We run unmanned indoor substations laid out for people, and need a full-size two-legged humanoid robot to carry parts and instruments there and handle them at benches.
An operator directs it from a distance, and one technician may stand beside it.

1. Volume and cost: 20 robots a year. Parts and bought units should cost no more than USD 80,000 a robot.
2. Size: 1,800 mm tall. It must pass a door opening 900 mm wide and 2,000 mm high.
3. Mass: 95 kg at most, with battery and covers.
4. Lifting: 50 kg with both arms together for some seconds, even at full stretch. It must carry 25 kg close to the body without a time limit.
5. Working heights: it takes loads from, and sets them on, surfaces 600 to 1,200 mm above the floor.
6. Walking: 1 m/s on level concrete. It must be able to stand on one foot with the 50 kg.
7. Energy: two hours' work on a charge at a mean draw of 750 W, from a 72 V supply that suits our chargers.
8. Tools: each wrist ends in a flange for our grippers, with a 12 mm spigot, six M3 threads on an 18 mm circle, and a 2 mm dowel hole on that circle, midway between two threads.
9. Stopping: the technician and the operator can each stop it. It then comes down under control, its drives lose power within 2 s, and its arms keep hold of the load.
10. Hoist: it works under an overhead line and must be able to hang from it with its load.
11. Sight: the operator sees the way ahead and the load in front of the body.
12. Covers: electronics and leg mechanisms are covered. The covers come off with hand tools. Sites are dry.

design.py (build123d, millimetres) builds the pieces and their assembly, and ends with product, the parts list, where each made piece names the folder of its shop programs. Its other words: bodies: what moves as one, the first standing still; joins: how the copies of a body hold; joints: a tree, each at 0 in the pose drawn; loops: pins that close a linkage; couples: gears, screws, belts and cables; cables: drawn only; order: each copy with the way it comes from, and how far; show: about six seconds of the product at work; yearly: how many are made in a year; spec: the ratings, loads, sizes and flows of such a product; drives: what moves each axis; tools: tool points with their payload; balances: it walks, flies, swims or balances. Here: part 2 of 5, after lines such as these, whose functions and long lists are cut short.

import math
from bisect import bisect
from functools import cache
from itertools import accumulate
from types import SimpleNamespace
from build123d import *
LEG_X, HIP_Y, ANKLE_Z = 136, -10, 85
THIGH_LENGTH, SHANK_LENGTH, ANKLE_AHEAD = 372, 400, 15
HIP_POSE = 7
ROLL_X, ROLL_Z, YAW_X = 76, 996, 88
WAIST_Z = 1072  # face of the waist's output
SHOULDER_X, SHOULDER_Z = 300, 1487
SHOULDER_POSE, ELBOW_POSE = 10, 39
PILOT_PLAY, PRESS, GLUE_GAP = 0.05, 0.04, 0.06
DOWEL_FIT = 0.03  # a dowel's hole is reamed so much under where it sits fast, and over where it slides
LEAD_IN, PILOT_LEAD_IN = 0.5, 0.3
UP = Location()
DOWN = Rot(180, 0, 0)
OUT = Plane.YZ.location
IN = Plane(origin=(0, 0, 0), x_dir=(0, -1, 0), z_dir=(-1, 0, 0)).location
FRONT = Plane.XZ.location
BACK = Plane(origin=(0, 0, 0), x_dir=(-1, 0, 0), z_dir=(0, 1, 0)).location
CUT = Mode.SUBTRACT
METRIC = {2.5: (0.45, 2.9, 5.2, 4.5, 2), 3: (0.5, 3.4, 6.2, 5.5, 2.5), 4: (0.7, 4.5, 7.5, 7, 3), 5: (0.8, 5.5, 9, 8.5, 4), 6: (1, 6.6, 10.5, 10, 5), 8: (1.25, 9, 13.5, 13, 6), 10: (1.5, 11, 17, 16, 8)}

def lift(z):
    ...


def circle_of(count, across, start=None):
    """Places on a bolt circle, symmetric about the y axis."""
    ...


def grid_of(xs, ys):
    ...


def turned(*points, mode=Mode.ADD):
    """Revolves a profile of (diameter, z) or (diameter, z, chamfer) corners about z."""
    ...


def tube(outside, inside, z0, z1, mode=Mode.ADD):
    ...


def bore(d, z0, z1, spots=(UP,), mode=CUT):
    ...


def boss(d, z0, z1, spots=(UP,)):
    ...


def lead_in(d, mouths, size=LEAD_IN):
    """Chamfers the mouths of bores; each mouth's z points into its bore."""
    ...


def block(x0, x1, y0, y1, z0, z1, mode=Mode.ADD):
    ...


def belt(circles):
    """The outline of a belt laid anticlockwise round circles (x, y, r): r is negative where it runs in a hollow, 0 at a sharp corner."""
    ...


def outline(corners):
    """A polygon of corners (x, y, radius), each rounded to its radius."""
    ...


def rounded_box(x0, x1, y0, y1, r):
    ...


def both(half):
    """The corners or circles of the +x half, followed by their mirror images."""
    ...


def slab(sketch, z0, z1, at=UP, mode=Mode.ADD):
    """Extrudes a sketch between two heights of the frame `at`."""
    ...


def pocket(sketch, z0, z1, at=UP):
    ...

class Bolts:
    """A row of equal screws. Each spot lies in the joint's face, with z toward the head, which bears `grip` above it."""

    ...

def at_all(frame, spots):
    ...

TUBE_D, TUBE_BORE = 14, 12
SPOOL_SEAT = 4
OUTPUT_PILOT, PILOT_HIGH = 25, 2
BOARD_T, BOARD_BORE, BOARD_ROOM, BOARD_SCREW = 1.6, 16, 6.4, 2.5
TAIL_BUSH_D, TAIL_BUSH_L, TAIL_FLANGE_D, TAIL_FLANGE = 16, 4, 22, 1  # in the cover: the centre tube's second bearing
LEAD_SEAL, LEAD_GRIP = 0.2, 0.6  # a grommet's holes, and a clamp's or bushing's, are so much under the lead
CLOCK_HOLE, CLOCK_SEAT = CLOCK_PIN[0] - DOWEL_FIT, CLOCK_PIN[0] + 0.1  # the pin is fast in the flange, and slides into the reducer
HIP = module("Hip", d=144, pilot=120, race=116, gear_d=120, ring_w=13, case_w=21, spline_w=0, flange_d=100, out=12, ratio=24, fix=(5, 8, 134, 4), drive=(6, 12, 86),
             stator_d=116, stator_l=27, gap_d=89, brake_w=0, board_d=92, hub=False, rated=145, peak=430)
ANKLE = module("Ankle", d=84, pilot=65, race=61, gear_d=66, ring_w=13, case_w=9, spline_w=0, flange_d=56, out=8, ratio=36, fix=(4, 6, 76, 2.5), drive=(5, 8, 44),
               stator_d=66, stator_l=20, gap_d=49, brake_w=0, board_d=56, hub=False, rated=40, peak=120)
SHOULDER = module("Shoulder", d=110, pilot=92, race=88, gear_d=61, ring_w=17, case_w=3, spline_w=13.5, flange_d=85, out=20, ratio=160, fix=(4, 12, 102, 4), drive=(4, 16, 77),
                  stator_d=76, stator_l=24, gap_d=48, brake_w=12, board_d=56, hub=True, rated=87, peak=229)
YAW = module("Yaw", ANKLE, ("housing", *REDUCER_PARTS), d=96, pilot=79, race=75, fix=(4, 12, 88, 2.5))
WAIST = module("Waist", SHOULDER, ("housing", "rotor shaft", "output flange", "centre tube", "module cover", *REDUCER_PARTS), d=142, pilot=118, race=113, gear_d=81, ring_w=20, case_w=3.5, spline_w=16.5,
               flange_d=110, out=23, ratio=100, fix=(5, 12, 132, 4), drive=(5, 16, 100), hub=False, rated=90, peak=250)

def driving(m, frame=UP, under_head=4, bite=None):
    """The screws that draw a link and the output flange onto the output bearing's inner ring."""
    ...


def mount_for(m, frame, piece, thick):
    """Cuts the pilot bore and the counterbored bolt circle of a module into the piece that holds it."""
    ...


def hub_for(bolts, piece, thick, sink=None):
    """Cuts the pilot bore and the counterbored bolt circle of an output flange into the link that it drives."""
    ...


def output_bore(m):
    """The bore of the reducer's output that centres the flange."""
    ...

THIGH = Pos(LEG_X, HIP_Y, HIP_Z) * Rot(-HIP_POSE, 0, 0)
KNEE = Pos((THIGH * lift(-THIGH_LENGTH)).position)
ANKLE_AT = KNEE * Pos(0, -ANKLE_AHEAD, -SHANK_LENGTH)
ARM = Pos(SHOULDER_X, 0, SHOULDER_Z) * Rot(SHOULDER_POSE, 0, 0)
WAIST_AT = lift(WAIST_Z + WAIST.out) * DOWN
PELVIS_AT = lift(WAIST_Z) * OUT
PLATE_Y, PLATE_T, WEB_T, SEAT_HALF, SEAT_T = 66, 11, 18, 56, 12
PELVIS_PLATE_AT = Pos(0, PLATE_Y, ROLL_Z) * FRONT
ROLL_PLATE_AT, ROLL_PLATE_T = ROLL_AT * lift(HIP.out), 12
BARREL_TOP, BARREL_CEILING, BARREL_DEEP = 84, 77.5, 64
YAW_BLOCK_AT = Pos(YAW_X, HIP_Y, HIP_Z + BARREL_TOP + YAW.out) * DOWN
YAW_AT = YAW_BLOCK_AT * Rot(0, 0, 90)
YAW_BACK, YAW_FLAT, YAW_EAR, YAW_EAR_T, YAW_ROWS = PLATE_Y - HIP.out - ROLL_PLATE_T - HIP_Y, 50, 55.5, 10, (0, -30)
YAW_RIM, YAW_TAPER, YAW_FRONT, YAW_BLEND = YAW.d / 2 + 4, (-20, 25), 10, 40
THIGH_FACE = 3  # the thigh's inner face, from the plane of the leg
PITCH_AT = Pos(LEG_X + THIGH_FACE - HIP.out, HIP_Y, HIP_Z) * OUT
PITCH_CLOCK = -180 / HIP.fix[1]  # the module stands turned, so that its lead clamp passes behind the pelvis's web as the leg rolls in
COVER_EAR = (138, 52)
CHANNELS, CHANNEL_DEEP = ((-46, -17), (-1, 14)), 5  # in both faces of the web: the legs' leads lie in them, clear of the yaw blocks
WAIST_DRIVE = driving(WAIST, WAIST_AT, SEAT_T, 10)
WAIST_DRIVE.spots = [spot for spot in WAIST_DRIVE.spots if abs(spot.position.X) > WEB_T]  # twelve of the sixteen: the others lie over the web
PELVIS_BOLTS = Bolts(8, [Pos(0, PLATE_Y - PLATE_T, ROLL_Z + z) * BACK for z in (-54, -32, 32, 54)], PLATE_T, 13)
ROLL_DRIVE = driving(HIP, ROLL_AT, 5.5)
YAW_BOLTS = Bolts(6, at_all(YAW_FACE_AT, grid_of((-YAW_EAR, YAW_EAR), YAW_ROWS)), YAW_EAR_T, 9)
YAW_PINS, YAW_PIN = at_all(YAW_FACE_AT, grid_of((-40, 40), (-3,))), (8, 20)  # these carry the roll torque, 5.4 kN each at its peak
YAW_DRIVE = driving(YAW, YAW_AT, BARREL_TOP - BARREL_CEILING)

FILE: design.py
IMU_AT, IMU_HIGH = Pos(-WEB_T / 2, -72, 1004) * IN * Rot(0, 0, 90), 11
IMU_BOLTS = Bolts(3, at_all(IMU_AT, grid_of((-19, 19), (0,))), 3, 7)
SPLITTER, SPLITTER_HALF = (-46, 26, 1000, 1046), 22  # it stands in the web's window: front, back, bottom, top
SPLITTER_BOLTS = Bolts(3, [Pos(WEB_T / 2, y, z) * OUT for y, z in ((38, 1012), (-9, 976))], 3, 7)
LEG_SOCKETS, YAW_SOCKET = {"knee crank": -39, "hip pitch": -24, "hip roll": 6}, (15, 1036)  # under the splitter, over the channels; in its front
BUCKLE_BOLTS = Bolts(4, at_all(PELVIS_AT * lift(WEB_T / 2), grid_of((-73,), (-108, -96))), 8, 8, "Button")
BARREL_LUGS = ((-57, -57), (57, -57))
HIP_COVER_BOLTS = Bolts(4, [PITCH_AT * Pos(x, y, -BARREL_DEEP) * DOWN for x, y in BARREL_LUGS], 4, head="Button")
BELT_BOLTS = Bolts(4, [Pos(x, PLATE_Y, ROLL_Z + z) * BACK for x, z in (COVER_EAR, (20, 66))], 4, head="Button")


def make_pelvis_block():
    back = PLATE_Y - PLATE_T
    with BuildPart() as pelvis:
        slab(outline([(back, 0, 0), (-SEAT_HALF, 0, 0), (-82, -50, 12), (-82, -118, 10), (20, -140, 20), (back, -140, 0)]), -WEB_T / 2, WEB_T / 2)
        for y0, y1 in CHANNELS:
            for side in (1, -1):
                block(y0, y1, -150, -80, side * (WEB_T / 2 - CHANNEL_DEEP), side * WEB_T, CUT)
        block(-SEAT_HALF, back, -SEAT_T, 0, -SEAT_HALF, SEAT_HALF)
        pocket(outline([(28, -SEAT_T, 9), (-44, -SEAT_T, 9), (-62, -48, 9), (-60, -88, 9), (28, -88, 9)]), -WEB_T, WEB_T)
        WAIST_DRIVE.clear(PELVIS_AT)
        bore(OUTPUT_PILOT, 0, SEAT_T, [PELVIS_AT.inverse() * WAIST_DRIVE.seat])
        PELVIS_BOLTS.tap(PELVIS_AT)
        for bolts in (IMU_BOLTS, SPLITTER_BOLTS, BUCKLE_BOLTS):
            bolts.tap(PELVIS_AT, WEB_T)
    return pelvis.part


def make_pelvis_plate():
    rim = HIP.d / 2 + 3
    with BuildPart() as plate:
        slab(belt(both([(ROLL_X, 0, rim), (*COVER_EAR, 8), (ROLL_X, 0, rim)])), 0, PLATE_T)
        for side in (1, -1):
            mount_for(HIP, Pos(side * ROLL_X, 0), UP, PLATE_T)
            pocket(rounded_box(*sorted((side * (ROLL_X + 4), side * (ROLL_X + 36))), -90, -40, 6.5), HIP.fix[3], PLATE_T)  # room for the hip barrel to yaw
            bore(BELT_BOLTS.m, 0, PLATE_T, [Pos(side * p.position.X, p.position.Y) for p in BELT_BOLTS.within(PELVIS_PLATE_AT)])
        PELVIS_BOLTS.clear(PELVIS_PLATE_AT)
    return plate.part


def make_hip_roll_plate():
    ear, (high, low) = YAW_X - ROLL_X + YAW_EAR, YAW_ROWS
    with BuildPart() as plate:
        slab(belt([(0, 0, HIP.flange_d / 2 + 1), (ear - 2 * YAW_EAR, low, 7), (ear, low, 8), (ear, high, 9)]), 0, ROLL_PLATE_T)
        hub_for(ROLL_DRIVE, ROLL_PLATE_AT, ROLL_PLATE_T)
        YAW_BOLTS.tap(ROLL_PLATE_AT, ROLL_PLATE_T)
        bore(YAW_PIN[0] - DOWEL_FIT, -ROLL_PLATE_T, 0, at_all(ROLL_PLATE_AT.inverse(), YAW_PINS))
    return plate.part


def make_hip_yaw_block():
    """Flat on both sides, so that the thigh can rise past it. Its walls taper from the back to the front of the ring, with no step."""
    rim, ear, high, mount, face = YAW_RIM, YAW_EAR + 6, 57, YAW.out - 1, YAW_EAR_T + 1 - YAW_BACK
    with BuildPart() as yaw:
        slab(belt([(0, 0, rim), (-rim + 2, 2 - YAW_BACK, 2), (rim - 2, 2 - YAW_BACK, 2)]), -high, mount)
        for side in (1, -1):
            block(side * YAW_FLAT, side * ear, -rim, rim, -high, mount, CUT)
        slab(belt(both([(ear - 2, 2 - YAW_BACK, 2), (ear - 2, face - 2, 2), (YAW_FLAT + 6.5, face + 6.5, -6.5), (YAW_FLAT, face + 7, 0)])), -high, -12)
        pocket(outline([(YAW_TAPER[0], -high, 0), (YAW_TAPER[0], -high - 5, 0), (2 * rim, -high - 5, 0), (2 * rim, -YAW_FRONT, 0), (YAW_TAPER[1], -YAW_FRONT, YAW_BLEND)]), -ear, ear, OUT)
        bore(YAW.d + 0.5, -high, 0)
        mount_for(YAW, YAW_AT, YAW_BLOCK_AT, mount)
        YAW_BOLTS.clear(YAW_BLOCK_AT, 7)
        bore(YAW_PIN[0] + DOWEL_FIT, 0, 36, at_all(YAW_BLOCK_AT.inverse(), YAW_PINS))
    return yaw.part


def make_hip_barrel():
    inside, mount = HIP.d / 2 + 0.3, HIP.out - 1
    with BuildPart() as barrel:
        shell = (0, 0, inside + 3.5)
        slab(belt([shell, (*BARREL_LUGS[0], 6), shell, (*BARREL_LUGS[1], 6), shell, (28, BARREL_TOP - 14, 14), (-28, BARREL_TOP - 14, 14)]), -BARREL_DEEP, mount)
        bore(2 * inside, -BARREL_DEEP, 0)
        pocket(rounded_box(-36, 36, 50, BARREL_CEILING, 8.5), -BARREL_DEEP, 0)
        mount_for(HIP, Rot(0, 0, PITCH_CLOCK), UP, mount)
        YAW_DRIVE.clear(PITCH_AT)
        HIP_COVER_BOLTS.tap(PITCH_AT)
        bore(OUTPUT_PILOT, 0, 14, [PITCH_AT.inverse() * YAW_DRIVE.seat])
        bore(5.5, BARREL_TOP + 60, BARREL_TOP + 90, YAW_DRIVE.within(PITCH_AT))  # the key's way to the yaw screws
    return barrel.part


# ---- Thigh and knee: a parallelogram from the motor at mid-thigh to a lever on the shank
# The link runs between two ears of the shank, and these between two cheeks of the thigh, so that the knee bears its pull on both sides
THIGH_FRAME_AT = THIGH * OUT
KNEE_MOTOR_DOWN, KNEE_HEAD_R, FORK_HALF, CHEEK = 192, 24, 15, 26
LEVER, LEVER_LEAN = 46, 21  # a full squat with 50 kg asks 178 N m, and puts 8 kN in the link; the drive's peak puts 26 kN in it when the knee is straight
LINK_X, LINK_T, LINK_DEEP, EYE_WALL, LINK_PLAY = 20, 12.5, 15, 5, 0.25
AXLE_D, AXLE_HEAD, AXLE_HEAD_T, AXLE_BUSH_D, AXLE_BUSH_L, AXLE_BUSH_FLANGE, UNDER_HEAD = 25, 31, 2.5, 28, 11.5, 1.5, 0.6
PIN_D, PIN_HEAD, PIN_HEAD_T, PIN_SINK, PIN_WASHER_T = 22, 26, 2.5, 5.5, 1.5
CRANK_PIN_D, PIN_ROOT, LINK_BUSH_WALL, LINK_BUSH_L = 25, 1.2, 1.5, 12
# Pairs of faces, from the plane of the leg outward: the link's slot, the shank's ears, the thigh's fork, and its cheeks
LINK_SLOT = (LINK_X - LINK_T / 2 - LINK_PLAY, LINK_X + LINK_T / 2 + LINK_PLAY)
EARS = (-2, LINK_SLOT[1] + 10)
KNEE_FORK = (EARS[0] - AXLE_BUSH_FLANGE - 0.1, EARS[1] + AXLE_BUSH_FLANGE + 0.1)
KNEE_CHEEKS = (-13, 47)
FORK_ROOT, FORK_R, CHEEK_ROOT, LINK_WAY = -303, 10.5, -262, -232  # below the hip: where the fork ends, its corners, where the outer cheek ends, and the link's way in front
KNEE_CLOCK = 180 / HIP.fix[1]  # the module stands turned, so that the link covers none of its screws
KNEE_MOTOR_AT = THIGH_FRAME_AT * Pos(0, -KNEE_MOTOR_DOWN, THIGH_FACE) * Rot(0, 0, KNEE_CLOCK)
CRANK_TURN = LEVER_LEAN + HIP_POSE - KNEE_CLOCK
KNEE_CRANK_AT, CRANK_TOP, CRANK_LOBE = KNEE_MOTOR_AT * Rot(0, 0, CRANK_TURN), LINK_SLOT[0] - THIGH_FACE, 13.8
SHANK_AT = KNEE * OUT
CRANK_PIN_AT, CRANK_PIN_L = KNEE_CRANK_AT * Pos(0, LEVER, CRANK_TOP) * Rot(0, 0, -CRANK_TURN - KNEE_CLOCK), LINK_T + 2 * LINK_PLAY
LINK_LENGTH = THIGH_LENGTH - KNEE_MOTOR_DOWN
LINK_EYES = ((0, CRANK_PIN_D + 2 * LINK_BUSH_WALL), (-LINK_LENGTH, PIN_D + 2 * LINK_BUSH_WALL))  # place and bore
LEVER_PIN_AT = CRANK_PIN_AT * Pos(0, -LINK_LENGTH, -LINK_SLOT[0])
PITCH_DRIVE = driving(HIP, PITCH_AT * Rot(0, 0, -HIP_POSE), 4.5)
KNEE_TURN = CRANK_TURN + 180 + 180 / HIP.drive[1]
KNEE_DRIVE = driving(HIP, KNEE_MOTOR_AT * Rot(0, 0, KNEE_TURN), CRANK_TOP - HIP.out - HIP.drive[0])
del KNEE_DRIVE.spots[5]  # eleven of the twelve: the pin stands over the other
CRANK_BOLT = Bolts(8, [CRANK_PIN_AT * lift(CRANK_PIN_L)], 3, 12, "Button")
PIN_BOLT = Bolts(6, [LEVER_PIN_AT * lift(EARS[0] + PIN_SINK) * DOWN], PIN_WASHER_T, 9, "Button")
AXLE_BOLT = Bolts(8, [SHANK_AT * lift(KNEE_CHEEKS[0]) * DOWN], 3, 12, "Button")
FAIRING_SPOTS = (((-55, -118), (55, -118)), ((12, -286),))
FAIRING_FACES = ((THIGH_FACE, 15), KNEE_CHEEKS)
OUTER_FAIRING_BOLTS = Bolts(4, [THIGH_FRAME_AT * Pos(x, y, faces[1]) for spots, faces in zip(FAIRING_SPOTS, FAIRING_FACES) for x, y in spots], 4.5, 5.5, "Button")
INNER_FAIRING_BOLTS = Bolts(4, [THIGH_FRAME_AT * Pos(x, y, faces[0]) * DOWN for spots, faces in zip(FAIRING_SPOTS, FAIRING_FACES) for x, y in spots], 4.5, 5.5, "Button")
SIDEWAYS = Plane(origin=(0, 0, 0), x_dir=(0, 0, 1), z_dir=(-1, 0, 0)).location  # a leg's frame seen from the front


def make_thigh_frame():
    """Behind the link a web ties the two cheeks to the motor's ring. The back is hollowed for the ankle's rod, when the knee folds."""
    ring, knee, foot = (0, -KNEE_MOTOR_DOWN, HIP.d / 2 + 8), (0, -THIGH_LENGTH, KNEE_HEAD_R), -THIGH_LENGTH - 50
    with BuildPart() as thigh:
        slab(belt([knee, (55, -315, -40), ring, (0, 0, 56), ring, (-81, -316, -60)]), *KNEE_CHEEKS)
        block(-90, 90, -KNEE_MOTOR_DOWN - 76, 70, KNEE_CHEEKS[0], THIGH_FACE, CUT)
        pocket(rounded_box(CHEEK, 80, CHEEK_ROOT, 90, FORK_R), -90, 90, SIDEWAYS)
        pocket(rounded_box(*KNEE_FORK, foot, FORK_ROOT, FORK_R), -90, 90, SIDEWAYS)
        pocket(rounded_box(LINK_SLOT[0] - 0.5, KNEE_FORK[1], foot, LINK_WAY, FORK_R), 0, 90, SIDEWAYS)
        pocket(outline([(-90, -340, 0), (-14, -300, 20), (0, CHEEK_ROOT - 6, 0), (0, CHEEK_ROOT + 2, 0), (-90, CHEEK_ROOT + 2, 0)]), CHEEK, KNEE_CHEEKS[1])  # the outer cheek runs back to the web
        pocket(belt([(*FAIRING_SPOTS[0][0], 9), (0, -KNEE_MOTOR_DOWN, -ring[2]), (*FAIRING_SPOTS[0][1], 9), (0, 0, 50)]), FAIRING_FACES[0][1], CHEEK)
        pocket(rounded_box(-36, 36, -106, -60, 12), THIGH_FACE, CHEEK)
        mount_for(HIP, KNEE_MOTOR_AT, THIGH_FRAME_AT, CHEEK - THIGH_FACE)
        bore(HIP.d + 1, CRANK_TOP - 0.5, KNEE_CHEEKS[1], [THIGH_FRAME_AT.inverse() * KNEE_MOTOR_AT])  # room for the link
        hub_for(PITCH_DRIVE, THIGH_FRAME_AT, CHEEK - THIGH_FACE)
        bore(AXLE_D, *KNEE_CHEEKS, [Pos(0, -THIGH_LENGTH)])
        lead_in(AXLE_D, [Pos(0, -THIGH_LENGTH, KNEE_CHEEKS[1]) * DOWN], UNDER_HEAD)
        Bolts(4, OUTER_FAIRING_BOLTS.spots[:2], 0).tap(THIGH_FRAME_AT, 12)
        Bolts(4, [OUTER_FAIRING_BOLTS.spots[2], INNER_FAIRING_BOLTS.spots[2]], 0).tap(THIGH_FRAME_AT)
    return thigh.part


def make_knee_crank():
    """It is the knee module's output flange, in one with the crank pin, and passes the mount's bore with it."""
    pilot, back, seat, top = output_bore(HIP) - PILOT_PLAY, HIP.z_flange - 2, TUBE_D + 0.1, CRANK_TOP + CRANK_PIN_L
    with BuildPart() as crank:
        slab(belt([(0, 0, HIP.flange_d / 2), (0, LEVER, CRANK_LOBE)]), HIP.z_flange, CRANK_TOP)
        tube(HIP.pilot + 2, HIP.race - 2, 0, PILOT_HIGH + 0.5, CUT)  # clear of the bearing's outer ring
        boss(pilot, back, HIP.z_flange)
        bore(pilot - 20, back, CRANK_TOP - 4, [Pos(0, -7)])  # hollow, but not under the pin
        bore(seat, back, CRANK_TOP)
        boss(CRANK_PIN_D - 0.03, CRANK_TOP, top, [Pos(0, LEVER)])
        fillet(crank.edges().filter_by(GeomType.CIRCLE).filter_by_position(Axis.Z, CRANK_TOP, CRANK_TOP).filter_by(lambda edge: abs(2 * edge.radius - CRANK_PIN_D + 0.03) < 0.01), PIN_ROOT)
        KNEE_DRIVE.clear(KNEE_CRANK_AT, HIP.drive[0])
        bore(CLOCK_HOLE, 0, CRANK_TOP, [Rot(0, 0, way * (KNEE_TURN - CRANK_TURN)) * HIP.clock for way in (1, -1)])  # one for each leg
        CRANK_BOLT.tap(KNEE_CRANK_AT)
    return crank.part


def make_knee_link():
    waist, (upper, lower) = LINK_DEEP / 2 + 40, ((0, y, d / 2 + EYE_WALL) for y, d in LINK_EYES)
    with BuildPart() as link:
        slab(belt(both([lower, (waist, 34 - LINK_LENGTH, -40), (waist, -36, -40), upper])), 0, LINK_T)
        for y, d in LINK_EYES:
            bore(d, 0, LINK_T, [Pos(0, y)])
            lead_in(d, [Pos(0, y, LINK_T) * DOWN])
    return link.part


def headed_pin(pin, d, end, seat, head, thick, bolt, frame):
    """A washer and a screw at its end keep it in. The round under its head is against cracks in the quench."""
    turned((0, end + 0.2), (d - 0.03, end + 0.2, 1), (d - 0.03, seat), (head, seat), (head, seat + thick, LEAD_IN), (0, seat + thick))
    fillet(pin.edges().filter_by(GeomType.CIRCLE).filter_by_position(Axis.Z, seat, seat).sort_by(SortBy.RADIUS)[0], UNDER_HEAD)
    bolt.tap(frame)


def make_knee_pin():
    """Through both ears of the shank, and the link between them."""
    with BuildPart() as pin:
        headed_pin(pin, PIN_D, EARS[0] + PIN_SINK, EARS[1] - PIN_HEAD_T, PIN_HEAD, PIN_HEAD_T, PIN_BOLT, LEVER_PIN_AT)
    return pin.part


def make_knee_axle():
    with BuildPart() as axle:
        headed_pin(axle, AXLE_D, *KNEE_CHEEKS, AXLE_HEAD, AXLE_HEAD_T, AXLE_BOLT, SHANK_AT)
    return axle.part


# ---- Shank and ankle: two motors, two rods, one cross
ANKLE_CRANK, ANKLE_CRANK_T, BALL_W, ROD_D, ROD_M, ROD_THREAD, ROD_NECK, ROD_END_L, ROD_BITE, JAM_NUT = 46, 9, 14, 10, 8, 22, 25, 36, 12, 4  # the long rod buckles at 10 kN; the motor's peak puts 3 kN in it
ANKLE_MOTORS = ((-9, -87), (-18, -183))  # from the knee: rearward, up. The lower one stands ahead, so that the long rod passes it at every pitch and roll
ANKLE_FACE = CHEEK - ANKLE.out + 1
UPPER_ANKLE_AT = SHANK_AT * Pos(*ANKLE_MOTORS[0], ANKLE_FACE)
LOWER_ANKLE_AT = SHANK_AT * Pos(*ANKLE_MOTORS[1], -ANKLE_FACE) * Rot(0, 180, 0)
BALL_X = CHEEK + 1 + ANKLE_CRANK_T + BALL_W / 2
CROSS_HALF, CROSS_LONG, CROSS_HIGH, PITCH_PIN_D, ROLL_PIN_D, BUSH_WALL, BUSH_L = 13.9, 18, 14, 18, 10, 1, 12  # the bushes' flanges are as thick as their walls, and take the thrust
ROLL_PIN_L = 2 * (CROSS_LONG + BUSH_L)
# Cranks, rods and cross are free over the whole of pitch and roll together. The cuff and the shoe leave the full roll from -18 to 17 of pitch, and 3 degrees at its ends: the controller keeps to that.
ANKLE_PITCH_RANGE, ANKLE_ROLL_RANGE = (-35, 30), (-15, 15)
FOOT_AT = ANKLE_AT * OUT
SOLE_T, FOOT_PLATE_T, SENSOR_D, SENSOR_T, FOOT_BASE_T, LUG_HALF = 6, 10, 76, 20, 12, 11
FOOT_PLATE_AT = ANKLE_AT * lift(SOLE_T - ANKLE_Z)
SENSOR_AT = FOOT_PLATE_AT * lift(FOOT_PLATE_T)
ANKLE_FORK = (-SHANK_LENGTH - 28, 38 - SHANK_LENGTH)
EAR_R, EAR_FOOT, SLOT_STEP, SLOT_FLOORS = 19.5, -25, -12, (18, -7.5)  # round the pin; from the knee: where the ears begin, and the link's slot ahead of a step and behind it
SHIN_SEAM = -82
SHIN_SCREWS = ((-17, -33), (-15, -266))  # from the knee: rearward, up
SHIN_PAD = (56.5, 48.5)  # where the two halves lie on each other at those screws, from the plane of the leg


def ankle_drive(frame, turn, side):
    """One of the two drives of an ankle: its crank, the centres of its rod's two balls, and the screws through them."""
    d = SimpleNamespace(frame=frame, turn=turn, bolts=driving(ANKLE, frame * Rot(0, 0, turn), 3))
    d.crank = d.bolts.seat
    d.balls = [d.crank * Pos(0, ANKLE_CRANK, ANKLE_CRANK_T + BALL_W / 2), ANKLE_AT * Pos(side * BALL_X, ANKLE_CRANK, 0) * (OUT if side > 0 else IN)]
    d.studs = Bolts(8, [ball * lift(-BALL_W / 2) for ball in d.balls], BALL_W, 8, "Button")
    run = d.balls[0].position - d.balls[1].position
    d.length = round(run.length - 2 * (ROD_END_L - ROD_BITE))
    d.rod = Plane(d.balls[1].position + run.normalized() * (run.length - d.length) / 2, x_dir=(1, 0, 0), z_dir=run).location
    d.eyes = [Plane(ball.position, x_dir=(1, 0, 0), z_dir=run * way).location for ball, way in zip(d.balls, (-1, 1))]
    return d


UPPER_ANKLE, LOWER_ANKLE = ankle_drive(UPPER_ANKLE_AT, -90, 1), ankle_drive(LOWER_ANKLE_AT, 90, -1)
BRACKET_BOLTS = Bolts(6, at_all(SENSOR_AT * lift(SENSOR_T), grid_of((-21, 21), (-21, 21))), FOOT_BASE_T, 8)
SENSOR_BOLTS = Bolts(6, at_all(SENSOR_AT * DOWN, circle_of(4, 60, 0)), 3.5, 8)
SHOE_BOLTS = Bolts(4, [SENSOR_AT * Pos(x, y) * DOWN for x, y in ((-30, -64), (30, -64), (0, 122))], 4.5, 5.5)
SHIN_BOLTS = [Bolts(4, [SHANK_AT * Pos(x, y, CHEEK), SHANK_AT * Pos(x, y, -CHEEK) * DOWN], grip, 5.5, "Button") for (x, y), grip in zip(SHIN_SCREWS, (33.5, 24.2))]


def make_shank_frame():
    """Holds the two ankle motors in pockets from opposite sides, between the knee's ears and the ankle's fork."""
    upper, lower = ((x, y, ANKLE.d / 2 + 4) for x, y in ANKLE_MOTORS)
    ankle, pin = (-ANKLE_AHEAD, -SHANK_LENGTH), tuple((SHANK_AT.inverse() * LEVER_PIN_AT).position)[:2]
    with BuildPart() as shank:
        slab(belt([(*ankle, 17), (55, -266, -52), lower, upper, (22, -32, -15), (0, 0, 22), (*pin, EAR_R), upper, lower, (-88, -270, -52)]), -CHEEK, EARS[1])
        block(-90, 90, -2 * SHANK_LENGTH, EAR_FOOT, CHEEK, EARS[1], CUT)
        pocket(outline([(-90, EAR_FOOT, 0), (-9, EAR_FOOT, 10), (40, EAR_FOOT - 31, 0), (40, 90, 0), (-90, 90, 0)]), -CHEEK, EARS[0])  # room for the thigh's inner cheek
        for frame in (UPPER_ANKLE_AT, LOWER_ANKLE_AT):
            bore(ANKLE.d + 0.5, -2 * CHEEK, 0, [SHANK_AT.inverse() * frame])
            mount_for(ANKLE, frame, SHANK_AT, ANKLE.out - 1)
        for y0, y1 in ((-352, -280), (-260, -236)):
            pocket(rounded_box(-28, -2, y0, y1, 9), -CHEEK, CHEEK)
        pocket(rounded_box(-FORK_HALF, FORK_HALF, *ANKLE_FORK, 8.5), -80, 80, SIDEWAYS)
        for floor, reach in zip(SLOT_FLOORS, (80, -SLOT_STEP)):
            pocket(rounded_box(*LINK_SLOT, floor, 80, 6.25), -80, reach, SIDEWAYS)
        bore(AXLE_BUSH_D, *EARS)
        lead_in(AXLE_BUSH_D, [lift(EARS[0]), lift(EARS[1]) * DOWN])
        bore(PIN_D, *EARS, [Pos(*pin)])
        bore(PIN_HEAD + 0.5, EARS[1] - PIN_HEAD_T, EARS[1], [Pos(*pin)])
        bore(PIN_D + 1.5, EARS[1] - PIN_HEAD_T - UNDER_HEAD, EARS[1], [Pos(*pin)])
        bore(PIN_HEAD + 0.5, EARS[0], EARS[0] + PIN_SINK, [Pos(*pin)])
        bore(PITCH_PIN_D + 2 * BUSH_WALL, -CHEEK, CHEEK, [Pos(*ankle)])
        for bolts in SHIN_BOLTS:
            bolts.tap(SHANK_AT)
    return shank.part


def make_ankle_crank():
    with BuildPart() as crank:
        slab(belt([(0, 0, ANKLE.flange_d / 2), (0, ANKLE_CRANK, 9)]), 0, ANKLE_CRANK_T)
        hub_for(UPPER_ANKLE.bolts, UPPER_ANKLE.crank, ANKLE_CRANK_T)
        bore(UPPER_ANKLE.studs.m, 0, ANKLE_CRANK_T, [Pos(0, ANKLE_CRANK)])
    return crank.part


def make_ankle_rod(length):
    """Turned down and threaded at both ends."""
    shoulder = ROD_NECK + (ROD_D - ROD_M) / 2
    with BuildPart() as rod:
        turned((0, 0), (ROD_M, 0, LEAD_IN), (ROD_M, ROD_NECK), (ROD_D, shoulder), (ROD_D, length - shoulder), (ROD_M, length - ROD_NECK), (ROD_M, length, LEAD_IN), (0, length))
    return rod.part


def make_rod_end_eye():
    """The ball's axis lies along x, the tapped shank along z."""
    with BuildPart() as eye:
        boss(22, -3.5, 3.5, [OUT])
        turned((0, 9), (7, 9), (12, 16), (12, ROD_END_L), (ROD_M, ROD_END_L), (ROD_M, ROD_END_L - 16), (0, ROD_END_L - 16))
        Sphere(8.03, mode=CUT)
    return eye.part


def make_rod_end_ball():
    with BuildPart() as ball:
        Sphere(8)
        boss(10.4, -BALL_W / 2, BALL_W / 2)
        block(-10, 10, -10, 10, -BALL_W / 2, BALL_W / 2, Mode.INTERSECT)
        bore(8.1, -BALL_W, BALL_W)
    return ball.part


def make_ankle_cross():
    with BuildPart() as cross:
        slab(rounded_box(0.1 - CROSS_LONG, CROSS_LONG - 0.1, -CROSS_HIGH, CROSS_HIGH, 4), -CROSS_HALF, CROSS_HALF)
        bore(PITCH_PIN_D, -CROSS_HALF, CROSS_HALF)
        lead_in(PITCH_PIN_D, [lift(CROSS_HALF) * DOWN])
        bore(ROLL_PIN_D - DOWEL_FIT, -CROSS_LONG, CROSS_LONG, [OUT])
    return cross.part


def make_ankle_pitch_pin():
    """The roll pin passes through it and locks it in the cross; two holes in its end, in line with that one, take the wrench that turns it there."""
    with BuildPart() as pin:
        turned((0, -CHEEK), (PITCH_PIN_D - 0.03, -CHEEK, 0.8), (PITCH_PIN_D - 0.03, CHEEK, 0.8), (0, CHEEK))
        bore(ROLL_PIN_D + 0.2, -PITCH_PIN_D, PITCH_PIN_D, [OUT])
        bore(3.2, CHEEK - 4, CHEEK, grid_of((-4.5, 4.5), (0,)))
    return pin.part


def make_foot_bracket():
    base, inner, outer = SOLE_T + FOOT_PLATE_T + SENSOR_T - ANKLE_Z, CROSS_LONG + 1, CROSS_LONG + BUSH_L
    top = base + FOOT_BASE_T
    with BuildPart() as bracket:
        slab(outline([(-outer, base, 0), (outer, base, 0), (ANKLE_CRANK + 10, -9, 10), (ANKLE_CRANK + 10, 12, 9), (inner, 12, 0), (inner, -22, 8.5), (-inner, -22, 8.5), (-inner, 12, 0), (-outer, 12, 2)]), -LUG_HALF, LUG_HALF)
        block(-outer, outer, base, top, -outer, outer)
        boss(17, -27, 27, [Pos(ANKLE_CRANK, 0)])
        boss(13, BALL_W / 2 - BALL_X, BALL_X - BALL_W / 2, [Pos(ANKLE_CRANK, 0)])
        bore(ROLL_PIN_D + 2 * BUSH_WALL, -outer, 2 * ANKLE_CRANK, [OUT])  # on through the heel, as a drift's way to the roll pin
        BRACKET_BOLTS.clear(FOOT_AT)
        for drive in (UPPER_ANKLE, LOWER_ANKLE):
            Bolts(8, drive.studs.spots[1:], BALL_W, 8).tap(FOOT_AT)
    return bracket.part


def make_foot_sensor():
    with BuildPart() as sensor:
        turned((0, 0), (SENSOR_D, 0, 0.5), (SENSOR_D, SENSOR_T, 0.5), (0, SENSOR_T))
        BRACKET_BOLTS.tap(SENSOR_AT)
        SENSOR_BOLTS.tap(SENSOR_AT)
    return sensor.part


def make_foot_plate():
    with BuildPart() as plate:
        slab(belt(both([(14, -48, 34), (8, 104, 32)])), 0, FOOT_PLATE_T)
        for x0, x1 in ((-34, -4), (4, 34)):
            pocket(rounded_box(x0, x1, 46, 108, 9), 4, FOOT_PLATE_T)
        SENSOR_BOLTS.clear(FOOT_PLATE_AT, FOOT_PLATE_T)
        SHOE_BOLTS.clear(FOOT_PLATE_AT, FOOT_PLATE_T)
    return plate.part


def make_sole():
    with BuildPart() as sole:
        slab(belt(both([(16, -48, 41), (10, 106, 42)])), -SOLE_T, 0)
        for bolts in (SENSOR_BOLTS, SHOE_BOLTS):
            bore(11, 0, 20, bolts.within(FOOT_PLATE_AT))
    return sole.part


# ---- Torso frame: the waist's bracket and sides lie open
FRAME_T, WAIST_HALF, WAIST_FRONT, WAIST_BACK, WAIST_BASE_T = 10, 85, -73, 96, 13
WAIST_TOP, FLOOR_Z, CHEST_HALF, BEAM_Y, BEAM_Z, BEAM_T, DECK_Z = WAIST_Z + WAIST.out, 1216, 160, 60, 1420, 10, 1520
FLOOR_AT = lift(FLOOR_Z)
FLOOR_TOP = FLOOR_Z + FRAME_T
DADO, DADO_LIP = 2, 8  # the floor's edge lies in a groove of each side, which takes the arm's moment: 55 MPa at the shoulder's peak
WAIST_SIDE_AT = Pos(WAIST_HALF - FRAME_T, (WAIST_FRONT + WAIST_BACK) / 2, WAIST_TOP) * OUT
BRACKET_AT = Pos(0, WAIST_FRONT, WAIST_TOP) * FRONT
SHOULDER_AT = Pos(CHEST_HALF, 0, SHOULDER_Z) * OUT
BEAM_AT = Pos(0, -BEAM_Y, BEAM_Z) * FRONT
NECK_Y, NECK_D, NECK_TOP, HEAD_PLATE_T = -12, 40, 1600, 10
DECK_AT = lift(DECK_Z)
NECK_AT = Pos(0, NECK_Y, DECK_Z + FRAME_T)
HEAD_PLATE_AT = Pos(0, NECK_Y + HEAD_PLATE_T / 2, NECK_TOP) * FRONT
CAMERA_Z, CAMERA_OUT, CAMERA_TILT = 106, 54, 25  # it sees the way ahead from 1.2 m on, and a bench
CAMERA_AT = HEAD_PLATE_AT * Pos(0, CAMERA_Z, CAMERA_OUT) * Rot(CAMERA_TILT, 0, 0)
# A 170 degree camera in the waist's bracket sees both wrists, a load between them, and the floor from 0.4 m on, over the dip in the pelvis cover
LENS_AT, LENS_HOLE, LENS_RECESS, LENS_SINK = BRACKET_AT * Pos(0, 2), 20, 28, 2
EYE_X, EYE_M, EYE_SPACER, EYE_SPACER_L, EYE_HOLE = 80, 10, 25, 33, 27  # two lifting eyes, for the hoist and the tether
EYES = [Pos(x, 0, DECK_Z + FRAME_T) for x in (-EYE_X, EYE_X)]
STOP_UNIT, STOP_UNIT_X = (84, 60, 24), 100  # the safety controller and the radio receiver, on the rear beam
STOP_UNITS = {name: Pos(side * STOP_UNIT_X, BEAM_Y + BEAM_T, BEAM_Z + 6) * BACK for name, side in (("Safety controller", -1), ("Stop receiver", 1))}
STOP_UNIT_BOLTS = Bolts(4, grid_of((-30, 30), (0,)), 3, 7)
TRAY_Y, TRAY_T, TRAY_HALF, TRAY_HIGH, TRAY_FOOT, TRAY_FOOT_HALF = 24, 2, 148, 190, 24, 80
TRAY_AT = Pos(0, TRAY_Y + TRAY_T, FLOOR_TOP) * BACK
BATTERY = (296, 102, 152)
BATTERY_AT = Pos(0, -34, FLOOR_TOP)
FAN, FAN_T, FAN_HOLES = 50, 15, 40
FAN_AT = FLOOR_AT * Pos(116, 53) * DOWN
POWER_BOARD, POWER_BOARD_STANDOFF = (164, 68), 6
POWER_BOARD_AT = TRAY_AT * Pos(0, 44, POWER_BOARD_STANDOFF)
STUD_PITCH = 16
SOCKETS = {"battery": (64, 16), "contactor": (64, -6), "legs": (0, 10), "legs' buses": (32, 8), "left arm": (-36, 19), "right arm": (36, 19), "waist": (-57, -13), "converter": (25, -20), "resistor": (-57, -22),
           "buses": (-62, 22), "stop": (58, 29), "left fan": (-44, -30), "right fan": (44, -30)}
# Bought units on the tray: centre, width, height, depth
UNITS = {"Motion computer": ((88, 134), 108, 104, 38), "Perception computer": ((-88, 134), 108, 104, 52), "Logic converter": ((0, 134), 56, 100, 24),
         "Main contactor": ((112, 46), 46, 56, 44), "Braking resistor": ((-112, 46), 50, 60, 22)}


def paired(spots):
    """Spots of the left side, with their mirror images."""
    return [*spots, *[flipped(spot) for spot in spots]]


def flipped(place):
    """The place on the right side that mirrors one on the left."""
    p = Plane(place)
    return Plane((-p.origin.X, p.origin.Y, p.origin.Z), x_dir=(p.x_dir.X, -p.x_dir.Y, -p.x_dir.Z), z_dir=(-p.z_dir.X, p.z_dir.Y, p.z_dir.Z)).location


SIDE_SPOTS = [WAIST_SIDE_AT * Pos(x, 0, FRAME_T / 2) for x in (-64, 0, 64)]
SIDE_FOOT_BOLTS = Bolts(5, paired([Pos(s.position) * DOWN for s in SIDE_SPOTS]), 7, 9)
SIDE_HEAD_BOLTS = Bolts(5, paired([Pos(s.position) * lift(FLOOR_Z - WAIST_TOP) for s in SIDE_SPOTS]), 4.5, 9)
BRACKET_SPOTS = (36, 104)
WAIST_BRACKET_BOLTS = Bolts(5, at_all(BRACKET_AT, grid_of((FRAME_T / 2 - WAIST_HALF, WAIST_HALF - FRAME_T / 2), BRACKET_SPOTS)), 4.5, 9)
BELLY_BOLTS = Bolts(4, at_all(BRACKET_AT * lift(FRAME_T), [p * DOWN for p in grid_of((-42, 42), (76,)) + grid_of((-50, 50), (36,))]), 4.5, 5.5)
FLOOR_BOLTS = Bolts(5, [Pos(CHEST_HALF + DADO, y, FLOOR_Z + FRAME_T / 2) * OUT for y in (-44, 0, 44)], 4.5, 9)
BEAM_BOLTS = Bolts(5, [Pos(CHEST_HALF, y * (BEAM_Y + BEAM_T / 2), BEAM_Z + z) * OUT for y in (-1, 1) for z in (10, 46)], 4.5, 9)
DECK_BOLTS = Bolts(5, at_all(DECK_AT, grid_of((-45, 45), (-BEAM_Y - BEAM_T / 2, BEAM_Y + BEAM_T / 2))), 4.5, 9)
NECK_FLANGE = 8
NECK_BOLTS = Bolts(5, at_all(NECK_AT * DOWN, circle_of(4, 54)), FRAME_T, 6)
HEAD_BOLTS = Bolts(4, at_all(Pos(0, NECK_Y, NECK_TOP) * DOWN, grid_of((-12, 12), (0,))), 5, 7)
CAMERA_BOLTS = Bolts(3, at_all(CAMERA_AT * DOWN, grid_of((-22.5, 22.5), (0,))), 6, 4)

CAMERA_FOOT_BOLTS = Bolts(4, at_all(HEAD_PLATE_AT * Pos(0, CAMERA_Z, HEAD_PLATE_T) * DOWN, grid_of((-10, 10), (0,))), 4.5, 5.5)
HELMET_BOLTS = Bolts(4, at_all(HEAD_PLATE_AT * lift(HEAD_PLATE_T), [p * DOWN for p in grid_of((-42, 42), (48, 128))]), 4.5, 5.5)
NAPE_BOLTS = Bolts(4, at_all(HEAD_PLATE_AT, [p * DOWN for p in grid_of((0,), (62, 126))]), 4, head="Button")
BATTERY_BOLTS = Bolts(5, at_all(BATTERY_AT * DOWN, grid_of((-118, 118), (-30, 30))), FRAME_T, 6)
TRAY_BOLTS = Bolts(4, [Pos(x, TRAY_Y + 16, FLOOR_TOP) for x in (-60, -24, 24, 60)], TRAY_T, 8)
FAN_BOLTS = Bolts(3, paired([FAN_AT * Pos(k * FAN_HOLES / 2, k * FAN_HOLES / 2) for k in (-1, 1)]), FAN_T)
POWER_BOARD_HOLES = grid_of((4 - POWER_BOARD[0] / 2, 0, POWER_BOARD[0] / 2 - 4), (4 - POWER_BOARD[1] / 2, POWER_BOARD[1] / 2 - 4))
POWER_BOARD_BOLTS = Bolts(3, at_all(POWER_BOARD_AT, POWER_BOARD_HOLES), BOARD_T, 4)
POST_Y, POST_SKIN = 26, ((1285, 183.3), (1400, 189.8))  # the chest's screws: height, and the spot face on the shell
CHEST_BOLTS = [Bolts(4, [Pos(CHEST_HALF + FRAME_T, y, z) * OUT for y in (-POST_Y, POST_Y)], skin - CHEST_HALF - FRAME_T, 5.5, "Button") for z, skin in POST_SKIN]

# The legs' five cores come up the waist's centre tube, and turn with it as far as the spool on its end. From there they lie on edge in a pan on the torso, one above the other,
# as a spiral of a turn and a half that winds up and unwinds by more than a quarter turn: they bend, and nothing twists or rubs on the tube
CORE_D, CORE_BEND, CORE_CIRCLE, CORE_ANGLES = 4, 13.5, 3.4, (0, 72, -72, 144, -144)
TUBE_END = WAIST_TOP - WAIST.z_mouth + TAIL_FLANGE + SPOOL_SEAT
PAN_Z, PAN_TOP, PAN_R, PAN_WALL, PAN_GATE, GATE_L = TUBE_END + 8, FLOOR_Z - 1, 62, 2, 8, 10  # its wall is a snail, whose ends lie PAN_GATE apart
GATE_Y, GATE_WIDE = PAN_R + (PAN_WALL + PAN_GATE) / 2, CORE_D - LEAD_GRIP
SPOOL_TURN, SPOOL_GATE = -150, (40, 60)  # degrees: how the spool stands, and where on it the cores are wedged
SPOOL_R = math.hypot(CORE_CIRCLE + CORE_BEND, CORE_BEND) + CORE_BEND
SPOOL_D = 2 * round(SPOOL_R + 4.5)
PAN_BOLTS = Bolts(4, paired([WAIST_SIDE_AT * Pos(x, PAN_Z - WAIST_TOP + 11) for x in (-32, 32)]), FRAME_T, 6, "Button")

COLLAR_AT = SHOULDER_AT * lift(FRAME_T)
COLLAR_BOLTS = Bolts(3, at_all(COLLAR_AT, circle_of(4, 107, 0)), 3, 7)


def unit_bolts(name):
    centre, wide, high, _ = UNITS[name]
    return Bolts(4, [TRAY_AT * Pos(*centre) * Pos(k * (wide / 2 - 8), k * (high / 2 - 8)) * DOWN for k in (-1, 1)], TRAY_T, head="Button")


def make_waist_base():
    with BuildPart() as base:
        slab(rounded_box(-WAIST_HALF, WAIST_HALF, -WAIST_BACK, -WAIST_FRONT, 2), 0, WAIST_BASE_T)
        pocket(rounded_box(-62, 62, 6 - WAIST_BACK, -76, 6.5), 0, WAIST_BASE_T)
        mount_for(WAIST, UP, UP, WAIST_BASE_T)
        SIDE_FOOT_BOLTS.clear(WAIST_AT, WAIST_BASE_T)
    return base.part


def make_waist_side():
    half, high = (WAIST_BACK - WAIST_FRONT) / 2, FLOOR_Z - WAIST_TOP
    with BuildPart() as side:
        block(-half, half, 0, high, 0, FRAME_T)
        for x0, x1 in ((-half + 20, -22), (22, half - 20)):
            for y0, y1 in ((20, 58), (68, high - 20)):
                pocket(rounded_box(x0, x1, y0, y1, 6.5), 0, FRAME_T)
        bore(6.6, 0, FRAME_T, grid_of((-10, 10), range(26, high - 20, 18)))
        bore(METRIC[PAN_BOLTS.m][1], 0, FRAME_T, PAN_BOLTS.within(WAIST_SIDE_AT)[:2])
        for bolts in (SIDE_FOOT_BOLTS, SIDE_HEAD_BOLTS):
            Bolts(5, bolts.spots[:3], bolts.grip, 9).tap(WAIST_SIDE_AT)
        Bolts(5, [Pos(k * half, y, FRAME_T / 2) * (OUT if k > 0 else IN) for k in (-1, 1) for y in BRACKET_SPOTS], 4.5, 9).tap()
    return side.part


def make_waist_bracket():
    high = FLOOR_Z - WAIST_TOP
    with BuildPart() as bracket:
        slab(outline(both([(58, -WAIST_BASE_T, 6), (WAIST_HALF, 22, 6), (WAIST_HALF, high, 0)])), 0, FRAME_T)
        pocket(rounded_box(-60, 60, 88, high - 10, 8.5), 0, FRAME_T)
        bore(LENS_HOLE, 0, FRAME_T, [BRACKET_AT.inverse() * LENS_AT])
        bore(LENS_RECESS, FRAME_T - LENS_SINK, FRAME_T, [BRACKET_AT.inverse() * LENS_AT])
        for side in (1, -1):
            pocket(belt([(side * 34, 1, 6.5), (side * 36, 12, 6.5)]), 0, FRAME_T)
        bore(3.4, 0, FRAME_T, grid_of((-22, 22), (-2, 12)))
        WAIST_BRACKET_BOLTS.clear(BRACKET_AT, FRAME_T)
        bore(METRIC[4][1], 0, FRAME_T, BELLY_BOLTS.within(BRACKET_AT))
        bore(METRIC[4][2], BELLY_BOLTS.grip, FRAME_T, BELLY_BOLTS.within(BRACKET_AT))
    return bracket.part


def make_waist_camera():
    """Its lead leaves the side of its bezel."""
    seat = FRAME_T - LENS_SINK
    with BuildPart() as camera:
        turned((0, 0), (LENS_HOLE - 0.2, 0, LEAD_IN), (LENS_HOLE - 0.2, seat), (LENS_RECESS - 1, seat), (LENS_RECESS - 1, seat + 6, 1), (18, seat + 6), (18, seat + 5.5), (0, seat + 5.5))
        with BuildSketch(Plane.XZ):
            with BuildLine():
                Polyline((0, seat + 8), (0, seat + 5.5), (8, seat + 5.5))
                RadiusArc((8, seat + 5.5), (0, seat + 8), -14)
            make_face()
        revolve(axis=Axis.Z)
    return camera.part


def arc_wall(inside, thick, start, end):
    """A part of a ring, between two angles."""
    with BuildSketch(mode=Mode.PRIVATE) as wall:
        Circle(inside + thick)
        Circle(inside, mode=CUT)
        Polygon((0, 0), *[tuple(Vector(FAR, 0).rotate(Axis.Z, start + (end - start) * k / 4))[:2] for k in range(5)], align=None, mode=Mode.INTERSECT)
    return wall.sketch


def make_cable_spool():
    """Covers the tube's edge with a bell mouth. The cores are wedged between its drum and a finger."""
    tube_r, seat, hub, foot = TUBE_BORE / 2, (TUBE_D + 0.1) / 2, TUBE_D / 2 + 2.5, TUBE_END - SPOOL_SEAT + 0.5
    with BuildPart() as spool:
        revolve(outline([(seat, foot, 0), (hub, foot, 0), (hub, TUBE_END, 0), (17, PAN_Z - 3, 0), (SPOOL_D / 2, PAN_Z - 3, 0), (SPOOL_D / 2, PAN_Z, 0), (12, PAN_Z, 5), (tube_r, TUBE_END + 2.5, 4),
                         (tube_r, TUBE_END, 0), (seat, TUBE_END, 0)]).moved(FRONT), Axis.Z)
        slab(arc_wall(SPOOL_R - GATE_WIDE / 2 - PAN_WALL, PAN_WALL, SPOOL_GATE[0], 345), PAN_Z, PAN_TOP)
        slab(arc_wall(SPOOL_R + GATE_WIDE / 2, 2.5, *SPOOL_GATE), PAN_Z, PAN_TOP)
    return spool.part


def make_cable_pan():
    """The cores are wedged in the gate between the two ends of its wall."""
    floor, wide = PAN_Z - 2.5, Pos(0, PAN_GATE / 2)
    halves = ((UP, PAN_R, 90), (wide, PAN_R + PAN_GATE / 2, -90))
    with BuildPart() as pan:
        boss(10, -40, 0, PAN_BOLTS.spots)
        for centre, r, start in halves:
            slab(arc_wall(10, r + PAN_WALL - 10, start, start + 180), floor, PAN_TOP, centre)
        block(-GATE_L, 0, PAN_R - 2, PAN_R + PAN_GATE + PAN_WALL, floor, PAN_TOP)
        for centre, r, start in halves:
            pocket(arc_wall(1, r - 1, start, start + 180), PAN_Z, PAN_TOP, centre)
        block(-GATE_L, 0, GATE_Y - GATE_WIDE / 2, GATE_Y + GATE_WIDE / 2, PAN_Z, PAN_TOP, CUT)
        bore(SPOOL_D + 1.5, floor, PAN_TOP)
        PAN_BOLTS.insert_holes()
    return pan.part


def make_chest_floor():
    with BuildPart() as floor:
        slab(outline(both([(128, -88, 20), (CHEST_HALF + DADO, -56, 0), (CHEST_HALF + DADO, 66, 0), (132, 98, 20)])), 0, FRAME_T)
        pocket(rounded_box(-62, 62, -56, 12, 9), 0, FRAME_T)
        pocket(rounded_box(-62, 62, 56, 86, 9), 0, FRAME_T)
        bore(FAN - 4, 0, -FRAME_T, at_all(FLOOR_AT.inverse(), paired([FAN_AT])))
        SIDE_HEAD_BOLTS.clear(FLOOR_AT, FRAME_T)
        BATTERY_BOLTS.clear(FLOOR_AT)
        TRAY_BOLTS.tap(FLOOR_AT, FRAME_T)
        FAN_BOLTS.tap(FLOOR_AT, FRAME_T)
        Bolts(5, paired(FLOOR_BOLTS.spots), 4.5, 9).tap(FLOOR_AT)
    return floor.part


def make_chest_side():
    foot, beam, wide = FLOOR_Z - SHOULDER_Z, BEAM_Z - SHOULDER_Z, BEAM_Y + BEAM_T + 2
    with BuildPart() as side:
        slab(belt(both([(52, foot - DADO_LIP + 4, 4), (wide - 8, beam + 4, 8), (wide - 8, beam + 52, 8), (0, 0, SHOULDER.d / 2 + 4)])), 0, FRAME_T)
        block(-wide, wide, foot, foot + FRAME_T + PILOT_PLAY, 0, DADO, CUT)
        pocket(rounded_box(-44, 44, foot + 22, foot + 58, 12), 0, FRAME_T)
        pocket(rounded_box(-48, 48, foot + 80, beam - 32, 12), 0, FRAME_T)
        mount_for(SHOULDER, UP, UP, FRAME_T)
        for bolts in (FLOOR_BOLTS, BEAM_BOLTS):
            bolts.clear(SHOULDER_AT, FRAME_T)
        for bolts in (*CHEST_BOLTS, COLLAR_BOLTS):
            bolts.tap(SHOULDER_AT, FRAME_T)
    return side.part


def make_shoulder_beam():
    high = DECK_Z - BEAM_Z
    with BuildPart() as beam:
        slab(outline(both([(CHEST_HALF, 0, 0), (CHEST_HALF, 56, 0), (120, 56, 20), (58, high, 0)])), 0, BEAM_T)
        pocket(outline(both([(44, 12, 9), (44, high - 20, 9)])), 0, BEAM_T)
        for side in (1, -1):
            pocket(outline([(side * 56, 12, 9), (side * 138, 12, 9), (side * 138, 44, 9), (side * 112, 44, 20), (side * 56, 84, 9)]), 0, BEAM_T)
        Bolts(5, paired(BEAM_BOLTS.spots[:2]), 4.5, 9).tap(BEAM_AT)
        Bolts(5, DECK_BOLTS.spots[::2], 4.5, 9).tap(BEAM_AT)
        for frame in STOP_UNITS.values():
            STOP_UNIT_BOLTS.tap(frame.inverse() * Rot(0, 0, 180) * BEAM_AT, BEAM_T)
    return beam.part


def make_neck_deck():
    with BuildPart() as deck:
        slab(belt(both([(48, -BEAM_Y - BEAM_T + 5, 8), (EYE_X, 0, 16), (48, BEAM_Y + BEAM_T - 5, 8)])), 0, FRAME_T)
        bore(EYE_M, -FRAME_T, 0, at_all(DECK_AT.inverse(), EYES))
        bore(30, 0, FRAME_T, [Pos(0, NECK_Y)])
        pocket(rounded_box(-36, 36, 26, 54, 9), 0, FRAME_T)
        DECK_BOLTS.clear(DECK_AT, FRAME_T)
        NECK_BOLTS.clear(DECK_AT)
    return deck.part


def make_lifting_eye():
    """DIN 580 with a long shank; its collar lies on z = 0."""
    shank = EYE_SPACER_L + 12
    with BuildPart() as eye:
        turned((0, -shank), (EYE_M, -shank, 0.9), (EYE_M, 0), (EYE_SPACER, 0), (EYE_SPACER, 3), (17, 8), (0, 8))
        with Locations(lift(22.5) * FRONT):
            Torus(17.5, 4.9)
    return eye.part


def make_neck_post():
    high = NECK_TOP - DECK_Z - FRAME_T
    with BuildPart() as neck:
        turned((NECK_D - 6, 0), (66, 0), (66, NECK_FLANGE, LEAD_IN), (NECK_D, NECK_FLANGE), (NECK_D, high, LEAD_IN), (16, high), (16, high - HEAD_BOLTS.grip), (NECK_D - 6, high - HEAD_BOLTS.grip))
        NECK_BOLTS.tap(NECK_AT, NECK_FLANGE)
        HEAD_BOLTS.clear(NECK_AT)
    return neck.part


def make_head_plate():
    with BuildPart() as plate:
        slab(outline(both([(18, 0, 0), (50, 42, 8), (50, 136, 8)])), 0, HEAD_PLATE_T)
        pocket(rounded_box(-6.5, 6.5, -10, 30, 6.4), 0, HEAD_PLATE_T)  # the camera's cable
        HEAD_BOLTS.tap(HEAD_PLATE_AT)
        CAMERA_FOOT_BOLTS.clear(HEAD_PLATE_AT, HEAD_PLATE_T)
        HELMET_BOLTS.clear(HEAD_PLATE_AT, HEAD_PLATE_T)
        NAPE_BOLTS.tap(HEAD_PLATE_AT, HEAD_PLATE_T)
    return plate.part


def make_camera_bracket():
    with BuildPart() as bracket:
        slab(rounded_box(-18, 18, CAMERA_Z - 9, CAMERA_Z + 9, 4), HEAD_PLATE_T, CAMERA_OUT + 10, HEAD_PLATE_AT)
        pocket(rounded_box(-40, 40, -40, 40, 1), 0, 40, CAMERA_AT)
        slab(rounded_box(-30, 30, -11, 11, 6), -CAMERA_BOLTS.grip, 0, CAMERA_AT)
        CAMERA_BOLTS.clear()
        CAMERA_FOOT_BOLTS.insert_holes()
    return bracket.part


def make_stereo_camera():
    with BuildPart() as camera:
        slab(rounded_box(-45, 45, -12.5, 12.5, 12), 0, 25)
        bore(10, 24, 25, grid_of((-32, -12, 18, 33), (0,)))
        CAMERA_BOLTS.tap(CAMERA_AT)
    return camera.part


def make_electronics_tray():
    """One bend: the foot lies on the chest's floor."""
    t, bend = TRAY_T, 2 * TRAY_T
    with BuildPart() as tray:
        slab(outline(both([(TRAY_FOOT_HALF, bend, 0), (TRAY_FOOT_HALF, 12, 3), (TRAY_HALF, 12, 4), (TRAY_HALF, TRAY_HIGH, 6)])), -t, 0)
        with BuildSketch(Plane.YZ.offset(-TRAY_FOOT_HALF)):
            with BuildLine():
                RadiusArc((bend, -t), (0, t), bend)
                Polyline((0, t), (0, TRAY_FOOT - t), (t, TRAY_FOOT - t), (t, t))
                RadiusArc((t, t), (bend, 0), -t)
                Line((bend, 0), (bend, -t))
            make_face()
        extrude(amount=2 * TRAY_FOOT_HALF, dir=(1, 0, 0))
        TRAY_BOLTS.clear(TRAY_AT)
        for name in UNITS:
            unit_bolts(name).clear(TRAY_AT)
        bore(4.2, -POWER_BOARD_STANDOFF, -POWER_BOARD_STANDOFF - t, POWER_BOARD_BOLTS.within(TRAY_AT))
    return tray.part


def make_unit(name):
    _, wide, high, deep = UNITS[name]
    with BuildPart() as unit:
        slab(rounded_box(-wide / 2, wide / 2, -high / 2, high / 2, 4), 0, deep)
        if name != "Main contactor":
            with Locations(*[Pos(x, 0, deep) for x in range(10 - wide // 2, wide // 2 - 6, 10)]):
                Box(5, high, deep / 2, mode=CUT)  # cooling fins
        unit_bolts(name).tap(TRAY_AT * Pos(*UNITS[name][0]))
    return unit.part


def make_battery():
    wide, deep, high = BATTERY
    with BuildPart() as battery:
        slab(rounded_box(-wide / 2, wide / 2, -deep / 2, deep / 2, 10), 0, high)
        block(-26, 22, 10, 34, high, high + 14)  # its two power sockets, and those of its management
        BATTERY_BOLTS.tap(BATTERY_AT)
    return battery.part


def make_fan():
    with BuildPart() as fan:
        slab(rounded_box(-FAN / 2, FAN / 2, -FAN / 2, FAN / 2, 4), 0, FAN_T)
        bore(FAN - 3, 0, FAN_T)
        boss(22, 0, FAN_T)
        with PolarLocations(17.5, 7):
            Box(14, 1.5, FAN_T - 2, align=(Align.CENTER, Align.CENTER, Align.MIN))
        bore(3.4, 0, FAN_T, grid_of((-FAN_HOLES / 2, FAN_HOLES / 2), (-FAN_HOLES / 2, FAN_HOLES / 2)))
    return fan.part


def make_inertial_unit():
    with BuildPart() as unit:
        slab(rounded_box(-23, 23, -12, 12, 3), 0, IMU_BOLTS.grip)
        block(-15, 15, -12, 12, IMU_BOLTS.grip, IMU_HIGH)
        IMU_BOLTS.clear(IMU_AT)
    return unit.part


def make_harness_splitter():
    front, back, bottom, top = SPLITTER
    with BuildPart() as box:
        slab(rounded_box(front, back, bottom, top, 3), -SPLITTER_HALF, SPLITTER_HALF, OUT)
        for spot in SPLITTER_BOLTS.spots:
            _, y, z = spot.position
            slab(rounded_box(min(y - 6, back - 6), y + 6, z - 6, max(z + 6, bottom + 6), 3), WEB_T / 2, WEB_T / 2 + SPLITTER_BOLTS.grip, OUT)
        SPLITTER_BOLTS.clear()
        boss(12, 0, 4, paired([Pos(WEB_T / 2, y, bottom) * DOWN for y in LEG_SOCKETS.values()] + [Pos(YAW_SOCKET[0], front, YAW_SOCKET[1]) * FRONT]))
    return box.part


def make_stop_unit():
    """z = 0 is its back, and y = 0 the row of its screws."""
    wide, high, deep = STOP_UNIT
    with BuildPart() as unit:
        slab(rounded_box(-wide / 2, wide / 2, -6, 12, 3), 0, STOP_UNIT_BOLTS.grip)
        slab(rounded_box(-wide / 2, wide / 2, 6, 6 + high, 3), 0, deep)
        STOP_UNIT_BOLTS.clear()
    return unit.part


def make_power_board():
    wide, high = POWER_BOARD
    with BuildPart() as board:
        block(-wide / 2, wide / 2, -high / 2, high / 2, 0, BOARD_T)
        bore(3.2, 0, BOARD_T, POWER_BOARD_HOLES)
    return board.part


def make_standoff():
    """Self-clinching, M3: its head lies flush in the far face of the tray."""
    with BuildPart() as standoff:
        tube(4.2, 3, 0, POWER_BOARD_STANDOFF + TRAY_T)
    return standoff.part


# ---- Arms: bands, sleeves and barrels lie open
DISC_T, LUG_HALF_Y, LUG_HALF_Z, LUG_GAP, LUG_END = 12, 18, 28, 8.5, 61
DISC_AT = SHOULDER_AT * Rot(0, 0, SHOULDER_POSE) * lift(SHOULDER.out)
DISC_TO_ROLL = SHOULDER_X - CHEST_HALF - SHOULDER.out
SHOULDER_ROLL_AT, RING_T = ARM * Pos(0, -LUG_HALF_Y, 0) * FRONT, 16
